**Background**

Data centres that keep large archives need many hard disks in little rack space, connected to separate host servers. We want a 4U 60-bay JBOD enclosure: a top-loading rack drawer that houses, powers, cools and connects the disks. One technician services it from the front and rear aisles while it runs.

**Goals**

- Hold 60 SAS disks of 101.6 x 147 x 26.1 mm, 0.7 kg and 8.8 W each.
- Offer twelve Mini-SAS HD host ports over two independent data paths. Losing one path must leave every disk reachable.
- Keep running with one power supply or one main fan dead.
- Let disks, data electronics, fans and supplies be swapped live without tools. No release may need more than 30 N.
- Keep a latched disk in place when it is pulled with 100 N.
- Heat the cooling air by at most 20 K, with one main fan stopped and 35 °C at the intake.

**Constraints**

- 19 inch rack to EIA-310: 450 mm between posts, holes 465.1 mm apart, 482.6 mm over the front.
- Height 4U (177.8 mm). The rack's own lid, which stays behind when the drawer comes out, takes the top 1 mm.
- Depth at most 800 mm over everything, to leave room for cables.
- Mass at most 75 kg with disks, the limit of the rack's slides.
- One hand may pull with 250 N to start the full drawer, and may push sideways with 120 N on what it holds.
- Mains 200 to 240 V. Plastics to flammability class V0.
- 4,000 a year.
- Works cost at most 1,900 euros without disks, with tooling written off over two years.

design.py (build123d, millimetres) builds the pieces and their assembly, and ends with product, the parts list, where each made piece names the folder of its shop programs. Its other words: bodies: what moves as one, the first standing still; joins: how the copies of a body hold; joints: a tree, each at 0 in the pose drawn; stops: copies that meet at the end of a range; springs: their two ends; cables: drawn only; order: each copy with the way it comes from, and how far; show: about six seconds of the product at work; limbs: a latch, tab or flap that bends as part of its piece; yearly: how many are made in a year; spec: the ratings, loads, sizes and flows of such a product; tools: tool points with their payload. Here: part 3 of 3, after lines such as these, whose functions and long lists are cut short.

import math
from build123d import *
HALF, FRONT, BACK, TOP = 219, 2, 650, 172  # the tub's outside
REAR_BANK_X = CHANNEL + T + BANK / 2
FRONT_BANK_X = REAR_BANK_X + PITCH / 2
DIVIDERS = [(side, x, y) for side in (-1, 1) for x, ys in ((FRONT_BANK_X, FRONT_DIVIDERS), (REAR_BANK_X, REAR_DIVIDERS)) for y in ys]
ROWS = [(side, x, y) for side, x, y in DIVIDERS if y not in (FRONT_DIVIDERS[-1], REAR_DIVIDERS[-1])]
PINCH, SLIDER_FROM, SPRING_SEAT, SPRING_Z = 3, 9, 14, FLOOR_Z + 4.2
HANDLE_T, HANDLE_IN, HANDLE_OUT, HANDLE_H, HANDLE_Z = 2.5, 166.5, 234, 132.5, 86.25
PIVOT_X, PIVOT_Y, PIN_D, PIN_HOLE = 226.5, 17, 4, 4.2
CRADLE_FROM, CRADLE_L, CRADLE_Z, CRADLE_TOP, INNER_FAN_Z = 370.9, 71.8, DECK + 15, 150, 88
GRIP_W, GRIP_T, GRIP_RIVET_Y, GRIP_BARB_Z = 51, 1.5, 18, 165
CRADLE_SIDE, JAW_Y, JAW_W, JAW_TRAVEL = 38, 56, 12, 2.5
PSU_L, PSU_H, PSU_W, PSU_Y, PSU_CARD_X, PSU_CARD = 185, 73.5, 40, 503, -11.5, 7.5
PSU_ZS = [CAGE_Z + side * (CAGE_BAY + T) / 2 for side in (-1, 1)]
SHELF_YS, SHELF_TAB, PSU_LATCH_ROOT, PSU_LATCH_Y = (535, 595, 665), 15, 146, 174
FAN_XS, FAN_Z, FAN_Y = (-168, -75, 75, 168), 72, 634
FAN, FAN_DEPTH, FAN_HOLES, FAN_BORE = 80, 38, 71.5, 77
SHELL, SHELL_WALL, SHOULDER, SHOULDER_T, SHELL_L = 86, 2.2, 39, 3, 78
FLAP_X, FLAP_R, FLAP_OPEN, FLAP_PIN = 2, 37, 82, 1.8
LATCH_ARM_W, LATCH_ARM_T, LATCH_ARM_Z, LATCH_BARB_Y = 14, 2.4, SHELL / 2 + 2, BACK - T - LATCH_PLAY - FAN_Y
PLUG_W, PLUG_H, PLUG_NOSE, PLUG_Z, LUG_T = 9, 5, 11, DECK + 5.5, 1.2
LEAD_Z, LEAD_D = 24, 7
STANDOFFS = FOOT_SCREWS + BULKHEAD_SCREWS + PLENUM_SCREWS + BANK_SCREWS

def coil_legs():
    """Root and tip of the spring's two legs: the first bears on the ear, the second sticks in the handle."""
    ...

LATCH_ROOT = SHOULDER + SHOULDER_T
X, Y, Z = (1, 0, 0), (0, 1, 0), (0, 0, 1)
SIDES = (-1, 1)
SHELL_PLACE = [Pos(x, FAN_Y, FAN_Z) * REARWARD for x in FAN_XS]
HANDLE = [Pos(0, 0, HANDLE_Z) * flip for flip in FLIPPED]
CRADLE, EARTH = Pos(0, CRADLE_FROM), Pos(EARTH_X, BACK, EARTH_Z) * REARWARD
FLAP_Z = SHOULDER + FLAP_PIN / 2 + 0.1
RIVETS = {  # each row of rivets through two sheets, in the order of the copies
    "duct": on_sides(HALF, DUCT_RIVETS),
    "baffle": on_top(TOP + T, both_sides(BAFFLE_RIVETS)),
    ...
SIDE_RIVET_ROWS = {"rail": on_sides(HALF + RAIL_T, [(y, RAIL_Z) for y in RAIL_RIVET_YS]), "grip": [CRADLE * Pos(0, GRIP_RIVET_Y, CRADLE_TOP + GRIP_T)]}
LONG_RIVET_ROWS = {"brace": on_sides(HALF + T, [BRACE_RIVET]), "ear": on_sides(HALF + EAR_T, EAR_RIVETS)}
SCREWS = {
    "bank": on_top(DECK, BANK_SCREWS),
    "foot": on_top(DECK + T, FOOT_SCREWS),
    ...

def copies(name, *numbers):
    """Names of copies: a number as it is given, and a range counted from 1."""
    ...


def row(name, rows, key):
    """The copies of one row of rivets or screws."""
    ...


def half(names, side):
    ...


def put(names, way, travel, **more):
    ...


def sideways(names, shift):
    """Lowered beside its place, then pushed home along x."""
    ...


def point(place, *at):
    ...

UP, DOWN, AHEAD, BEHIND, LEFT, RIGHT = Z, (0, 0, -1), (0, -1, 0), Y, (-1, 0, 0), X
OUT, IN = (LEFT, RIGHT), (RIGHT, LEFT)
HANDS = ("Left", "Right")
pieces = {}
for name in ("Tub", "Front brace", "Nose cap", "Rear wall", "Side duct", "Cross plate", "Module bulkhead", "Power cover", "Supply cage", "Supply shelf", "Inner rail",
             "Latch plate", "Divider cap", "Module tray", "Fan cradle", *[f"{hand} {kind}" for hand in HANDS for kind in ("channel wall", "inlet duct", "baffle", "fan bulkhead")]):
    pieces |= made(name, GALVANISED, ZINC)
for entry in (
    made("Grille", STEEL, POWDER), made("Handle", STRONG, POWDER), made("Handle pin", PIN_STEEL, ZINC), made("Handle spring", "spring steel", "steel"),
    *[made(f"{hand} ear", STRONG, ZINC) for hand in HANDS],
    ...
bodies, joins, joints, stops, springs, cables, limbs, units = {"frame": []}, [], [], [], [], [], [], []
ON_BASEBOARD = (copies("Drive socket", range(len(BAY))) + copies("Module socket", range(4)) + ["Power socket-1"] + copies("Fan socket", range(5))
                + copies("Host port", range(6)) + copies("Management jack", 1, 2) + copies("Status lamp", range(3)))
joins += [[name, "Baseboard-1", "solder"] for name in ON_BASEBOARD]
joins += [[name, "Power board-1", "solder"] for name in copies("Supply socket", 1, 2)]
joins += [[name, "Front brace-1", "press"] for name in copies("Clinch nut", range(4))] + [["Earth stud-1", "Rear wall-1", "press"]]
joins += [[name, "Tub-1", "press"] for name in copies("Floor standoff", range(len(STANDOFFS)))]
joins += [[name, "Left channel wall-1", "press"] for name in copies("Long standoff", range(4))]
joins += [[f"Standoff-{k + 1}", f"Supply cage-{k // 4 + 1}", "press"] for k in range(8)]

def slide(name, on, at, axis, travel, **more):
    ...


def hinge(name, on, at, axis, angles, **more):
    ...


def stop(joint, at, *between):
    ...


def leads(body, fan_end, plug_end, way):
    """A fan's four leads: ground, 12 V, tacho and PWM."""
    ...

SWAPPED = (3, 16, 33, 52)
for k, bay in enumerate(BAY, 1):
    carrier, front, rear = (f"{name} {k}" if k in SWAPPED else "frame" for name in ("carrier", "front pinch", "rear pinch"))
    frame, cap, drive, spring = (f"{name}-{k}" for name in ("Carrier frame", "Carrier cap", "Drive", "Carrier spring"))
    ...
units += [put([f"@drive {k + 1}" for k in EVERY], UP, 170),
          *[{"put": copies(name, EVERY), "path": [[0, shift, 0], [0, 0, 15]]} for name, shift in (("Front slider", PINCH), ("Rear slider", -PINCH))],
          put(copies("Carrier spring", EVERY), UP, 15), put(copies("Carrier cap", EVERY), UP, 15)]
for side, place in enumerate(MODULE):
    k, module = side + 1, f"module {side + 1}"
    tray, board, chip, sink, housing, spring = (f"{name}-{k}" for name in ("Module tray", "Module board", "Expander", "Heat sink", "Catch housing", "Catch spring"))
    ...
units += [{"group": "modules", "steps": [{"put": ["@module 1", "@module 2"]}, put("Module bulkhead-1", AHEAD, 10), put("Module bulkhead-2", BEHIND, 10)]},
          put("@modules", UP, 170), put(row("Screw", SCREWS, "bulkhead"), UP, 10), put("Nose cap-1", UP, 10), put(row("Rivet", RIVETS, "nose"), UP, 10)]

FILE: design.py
for k, place in enumerate(SHELL_PLACE, 1):
    unit = f"fan module {k}"
    shell, main_fan, latch, plug = (f"{name}-{k}" for name in ("Fan shell", "Main fan", "Fan latch", "Fan plug"))
    flaps, screws = copies("Flap", 2 * k - 1, 2 * k), copies("Fan screw", range(4 * k - 4, 4 * k))
    bodies[unit] = [shell, main_fan, latch, plug, *screws]
    joins.append([plug, shell, "snap"])
    limbs.append({"name": f"fan latch {k}", "of": latch, "box": [[-LATCH_ARM_W, -SHELL, 0], [LATCH_ARM_W, 1 - LATCH_ARM_Z, LATCH_ROOT - 1]],
                  "at": point(place, 0, -LATCH_ARM_Z - LATCH_ARM_T / 2, LATCH_ROOT - 1), "axis": X, "range": [0, 3.5]})
    slide(unit, "frame", point(place, 0, 0, 0), BEHIND, 40, comes_out=True, after={f"fan latch {k}": 3.5})
    stop(unit, 0, shell, f"{HANDS[k > 2]} fan bulkhead-1")
    for side, flap in zip(SIDES, flaps):
        name = flap.lower().replace("-", " ")
        bodies[name] = [flap]
        hinge(name, unit, point(place, side * FLAP_X, 0, FLAP_Z), (0, 0, -side), [0, FLAP_OPEN], holds_by="load")
    leads(unit, point(place, 0, FAN / 2, LEAD_Z), point(place, 0, FAN_Z - PLUG_Z, 8), AHEAD)
    units += [{"group": unit, "steps": [{"put": [shell]}, put(flaps, AHEAD, 80), put(main_fan, AHEAD, 55), put(latch, UP, 30), put(screws, BEHIND, 15), put(plug, BEHIND, 15)]},
              put("@" + unit, BEHIND, 35)]

for k, z in enumerate(PSU_ZS, 1):
    bodies |= {f"supply {k}": [f"Supply-{k}", f"Supply handle-{k}"], f"supply latch {k}": [f"Supply latch-{k}"]}
    hinge(f"supply latch {k}", f"supply {k}", [PSU_W / 2, PSU_Y + PSU_LATCH_ROOT, z], Z, [0, 3.5], flexes=f"Supply latch-{k}")
    slide(f"supply {k}", "frame", [0, PSU_Y, z], BEHIND, 200, comes_out=True, after={f"supply latch {k}": 3.5})
    stop(f"supply {k}", 0, f"Supply-{k}", f"Supply socket-{k}")

grip_rivet, = row("Side rivet", SIDE_RIVET_ROWS, "grip")

bodies["inner fan"] = ["Fan cradle-1", "Fan grip-1", "Inner fan-1", "Fan plug-5", grip_rivet, *copies("Inner fan screw", range(4))]
joins += [["Fan plug-5", "Fan cradle-1", "snap"]] + [[grip_rivet, name, "stake"] for name in ("Fan grip-1", "Fan cradle-1")]
limbs.append({"name": "grip latch", "of": "Fan grip-1", "box": [[-GRIP_W, JAW_Y + 6, CRADLE_TOP], [GRIP_W, 80, TOP + 1]],
              "at": point(CRADLE, 0, JAW_Y + 6, CRADLE_TOP + 5.4), "axis": X, "range": [0, 10]})
slide("inner fan", "frame", point(CRADLE, 0, CRADLE_L / 2, CRADLE_TOP), UP, 165, comes_out=True, holds_by="hand", after={"grip latch": 10})
stop("inner fan", 0, "Fan plug-5", "Fan socket-5")
leads("inner fan", point(CRADLE, 0, 30, INNER_FAN_Z - 20), point(CRADLE, 0, CRADLE_L / 2, CRADLE_Z + 8), DOWN)

units += [{"group": "inner fan", "steps": [{"put": ["Fan cradle-1"]}, {"put": ["Fan grip-1"], "path": [[0, 4, 0], [0, 0, 10]]}, put(grip_rivet, UP, 25),
                                           put("Fan plug-5", UP, 15), put("Inner fan-1", BEHIND, 75), put(copies("Inner fan screw", range(4)), AHEAD, 12)]},
          put("@inner fan", UP, 170), *[put([f"Supply-{k}", f"Supply latch-{k}", f"Supply handle-{k}"], BEHIND, 200) for k in (1, 2)]]

banks, handles = [], []
for side, sign in enumerate(SIDES):
    k, hand, name = side + 1, HANDS[side], f"{HANDS[side].lower()} handle"
    handle, plate, pin, spring, ear = f"Handle-{k}", f"Latch plate-{k}", f"Handle pin-{k}", f"Handle spring-{k}", f"{hand} ear-1"
    rivets = half(copies("Latch rivet", range(4)), side)
    side_rivets = half(row("Side rivet", SIDE_RIVET_ROWS, "rail"), side) + half(row("Long rivet", LONG_RIVET_ROWS, "ear"), side)
    bodies[name] = [handle, plate, *rivets]
    hinge(name, "frame", [sign * PIVOT_X, PIVOT_Y, HANDLE_Z], (0, 0, sign), [0, 90])
    stop(name, 0, handle, "Grille-1")
    stop(name, 90, handle, ear)
    tips = [point(HANDLE[side] * Pos(PIVOT_X, PIVOT_Y), *tip) for _, tip in coil_legs()]
    springs.append({"copy": spring, "from": ["frame", tips[0]], "to": [name, tips[1]]})
    handles += [put([f"Inner rail-{k}", ear], OUT[side], 15), put(side_rivets, OUT[side], 25),
                {"group": name, "steps": [{"put": [handle]}, put(plate, OUT[side], 10), put(rivets, OUT[side], 15), put(spring, IN[side], 15)]},
                put("@" + name, AHEAD, 40), put(pin, UP, 145), put(f"Clip-{k}", OUT[side], 10)]
    banks.append([sideways([f"@divider {n}" for n, d in enumerate(DIVIDERS, 1) if d[:2] == (sign, FRONT_BANK_X)], -6 * sign),
                  put(f"Side duct-{k}", UP, 170), put(half(row("Rivet", RIVETS, "duct"), side), OUT[side], 10),
                  sideways([f"@divider {n}" for n, d in enumerate(DIVIDERS, 1) if d[:2] == (sign, REAR_BANK_X)], -6 * sign),
                  sideways([f"{hand} inlet duct-1"], -2 * sign), sideways([f"@{hand.lower()} wall"], -2 * sign)])

dividers = [{"group": f"divider {n}", "steps": [{"put": [f"Divider-{n}"]}, *([put(f"Light pipe-{ROWS.index(d) + 1}", (0, d[0], 0), 10)] if d in ROWS else []),
                                                put(f"Divider cap-{n}", UP, 25)]} for n, d in enumerate(DIVIDERS, 1)]

order = [
    {"put": ["Tub-1"]}, put(copies("Floor standoff", range(len(STANDOFFS))), DOWN, 8),
    {"group": "baseboard", "steps": [{"put": ["Baseboard-1"]}, put(ON_BASEBOARD, UP, 5)]}, put("@baseboard", UP, 175), put(row("Screw", SCREWS, "bank"), UP, 10),
    *dividers,
    {"group": "left wall", "steps": [{"put": ["Left channel wall-1"]}, put(copies("Long standoff", range(4)), LEFT, 12)]},
    {"group": "right wall", "steps": [{"put": ["Right channel wall-1"]}]},
    {"group": "power board", "steps": [{"put": ["Power board-1"]}, put(copies("Supply socket", 1, 2), RIGHT, 5)]},
    *banks[0], put("@power board", UP, 170), put(row("Screw", SCREWS, "power"), RIGHT, 10), *banks[1], put(row("Screw", SCREWS, "foot"), UP, 10),
    *[{"group": f"cage {k + 1}", "steps": [{"put": [f"Supply cage-{k + 1}"]}, put(half(copies("Standoff", range(8)), k), IN[k], 8)]} for k in (0, 1)],
    {"group": "cage", "steps": [{"put": ["@cage 1"]}, put("Supply shelf-1", RIGHT, 45), put("@cage 2", RIGHT, 45)]},
    put("@cage", BEHIND, 180), *[put(half(row("Screw", SCREWS, "cage"), side), OUT[side], 8) for side in (0, 1)],
    put(["Power cover-1", "Left fan bulkhead-1", "Right fan bulkhead-1"], UP, 170), put(row("Screw", SCREWS, "plenum"), UP, 10),
    put(["Left baffle-1", "Right baffle-1"], UP, 170), put(copies("Cross plate", 1, 2), UP, 10), put(row("Rivet", RIVETS, "baffle") + row("Rivet", RIVETS, "tie"), UP, 10),
    {"group": "rear wall", "steps": [{"put": ["Rear wall-1"]}, put("Earth stud-1", AHEAD, 12), put("Toothed washer-1", BEHIND, 12), put("Earth nut-1", BEHIND, 12)]},
    {"group": "brace", "steps": [{"put": ["Front brace-1"]}, put(copies("Clinch nut", range(4)), BEHIND, 5)]},
    put("@rear wall", BEHIND, 50), *[put(half(row("Rivet", RIVETS, "rear"), side), OUT[side], 10) for side in (0, 1)],
    put("@brace", AHEAD, 30), put("Grille-1", AHEAD, 15), put(copies("Grille screw", range(4)) + copies("Black rivet", 1, 2), AHEAD, 10),
    *[put(half(row("Rivet", RIVETS, "grille"), side) + [f"Long rivet-{side + 1}"], OUT[side], 10) for side in (0, 1)],
    *handles, *units,
]

SHOWN = SWAPPED[2]
product = {
    "name": "4U 60-bay top-loading disk enclosure (JBOD)", "yearly": 4000,
    "pieces": pieces, "bodies": bodies, "joins": joins, "joints": joints, "stops": stops, "springs": springs, "limbs": limbs, "cables": cables, "order": order,
    "show": [{"light": True, "seconds": 0.5},
             {"move": {"left handle": 90, "right handle": 90}, "seconds": 0.8},
             {"move": {f"front pinch {SHOWN}": PINCH, f"rear pinch {SHOWN}": PINCH, "front catch 1": PINCH, "rear catch 1": PINCH}, "seconds": 0.4},
             {"move": {f"carrier {SHOWN}": 140, "front lever 1": 90, "rear lever 1": 90}, "seconds": 1.2},
             {"move": {"module 1": 100}, "seconds": 0.8},
             {"move": {f"carrier {SHOWN}": 0, "module 1": 0}, "seconds": 1.2},
             {"move": {"front lever 1": 0, "rear lever 1": 0, "left handle": 0, "right handle": 0}, "seconds": 0.8},
             {"move": {f"front pinch {SHOWN}": 0, f"rear pinch {SHOWN}": 0, "front catch 1": 0, "rear catch 1": 0}, "seconds": 0.3}],
    "spec": {"size": [482.6, 714.5, 174.5], "volts": 230, "watts": 750,
             "grams": 21300,  # without drives, lid and outer rails
             "loads": [{"joint": "right handle", "newtons": 120},  # a hand that swings it against its stop
                       {"on": "Handle-2", "newtons": 250, "way": AHEAD}],  # the pull that starts the full drawer
             "mates": [["Right ear-1", "rack 19 4U"], ["Drive-1", "drive 3.5"], [f"Carrier frame-{SHOWN}", "drive 3.5 bay"], ["Supply-1", "CRPS"],
                       ["Supply cage-1", "CRPS bay"], ["Management jack-1", "RJ45 jack"], ["Main fan-1", "fan 80"]],
             "swap": {"pull": UP, "grip": f"Carrier cap-{SHOWN}", "release": f"front pinch {SHOWN}", "tools": False},
             "air": {"in": AHEAD, "watts": 750, "rise": 15, "inlet": 35}},
}
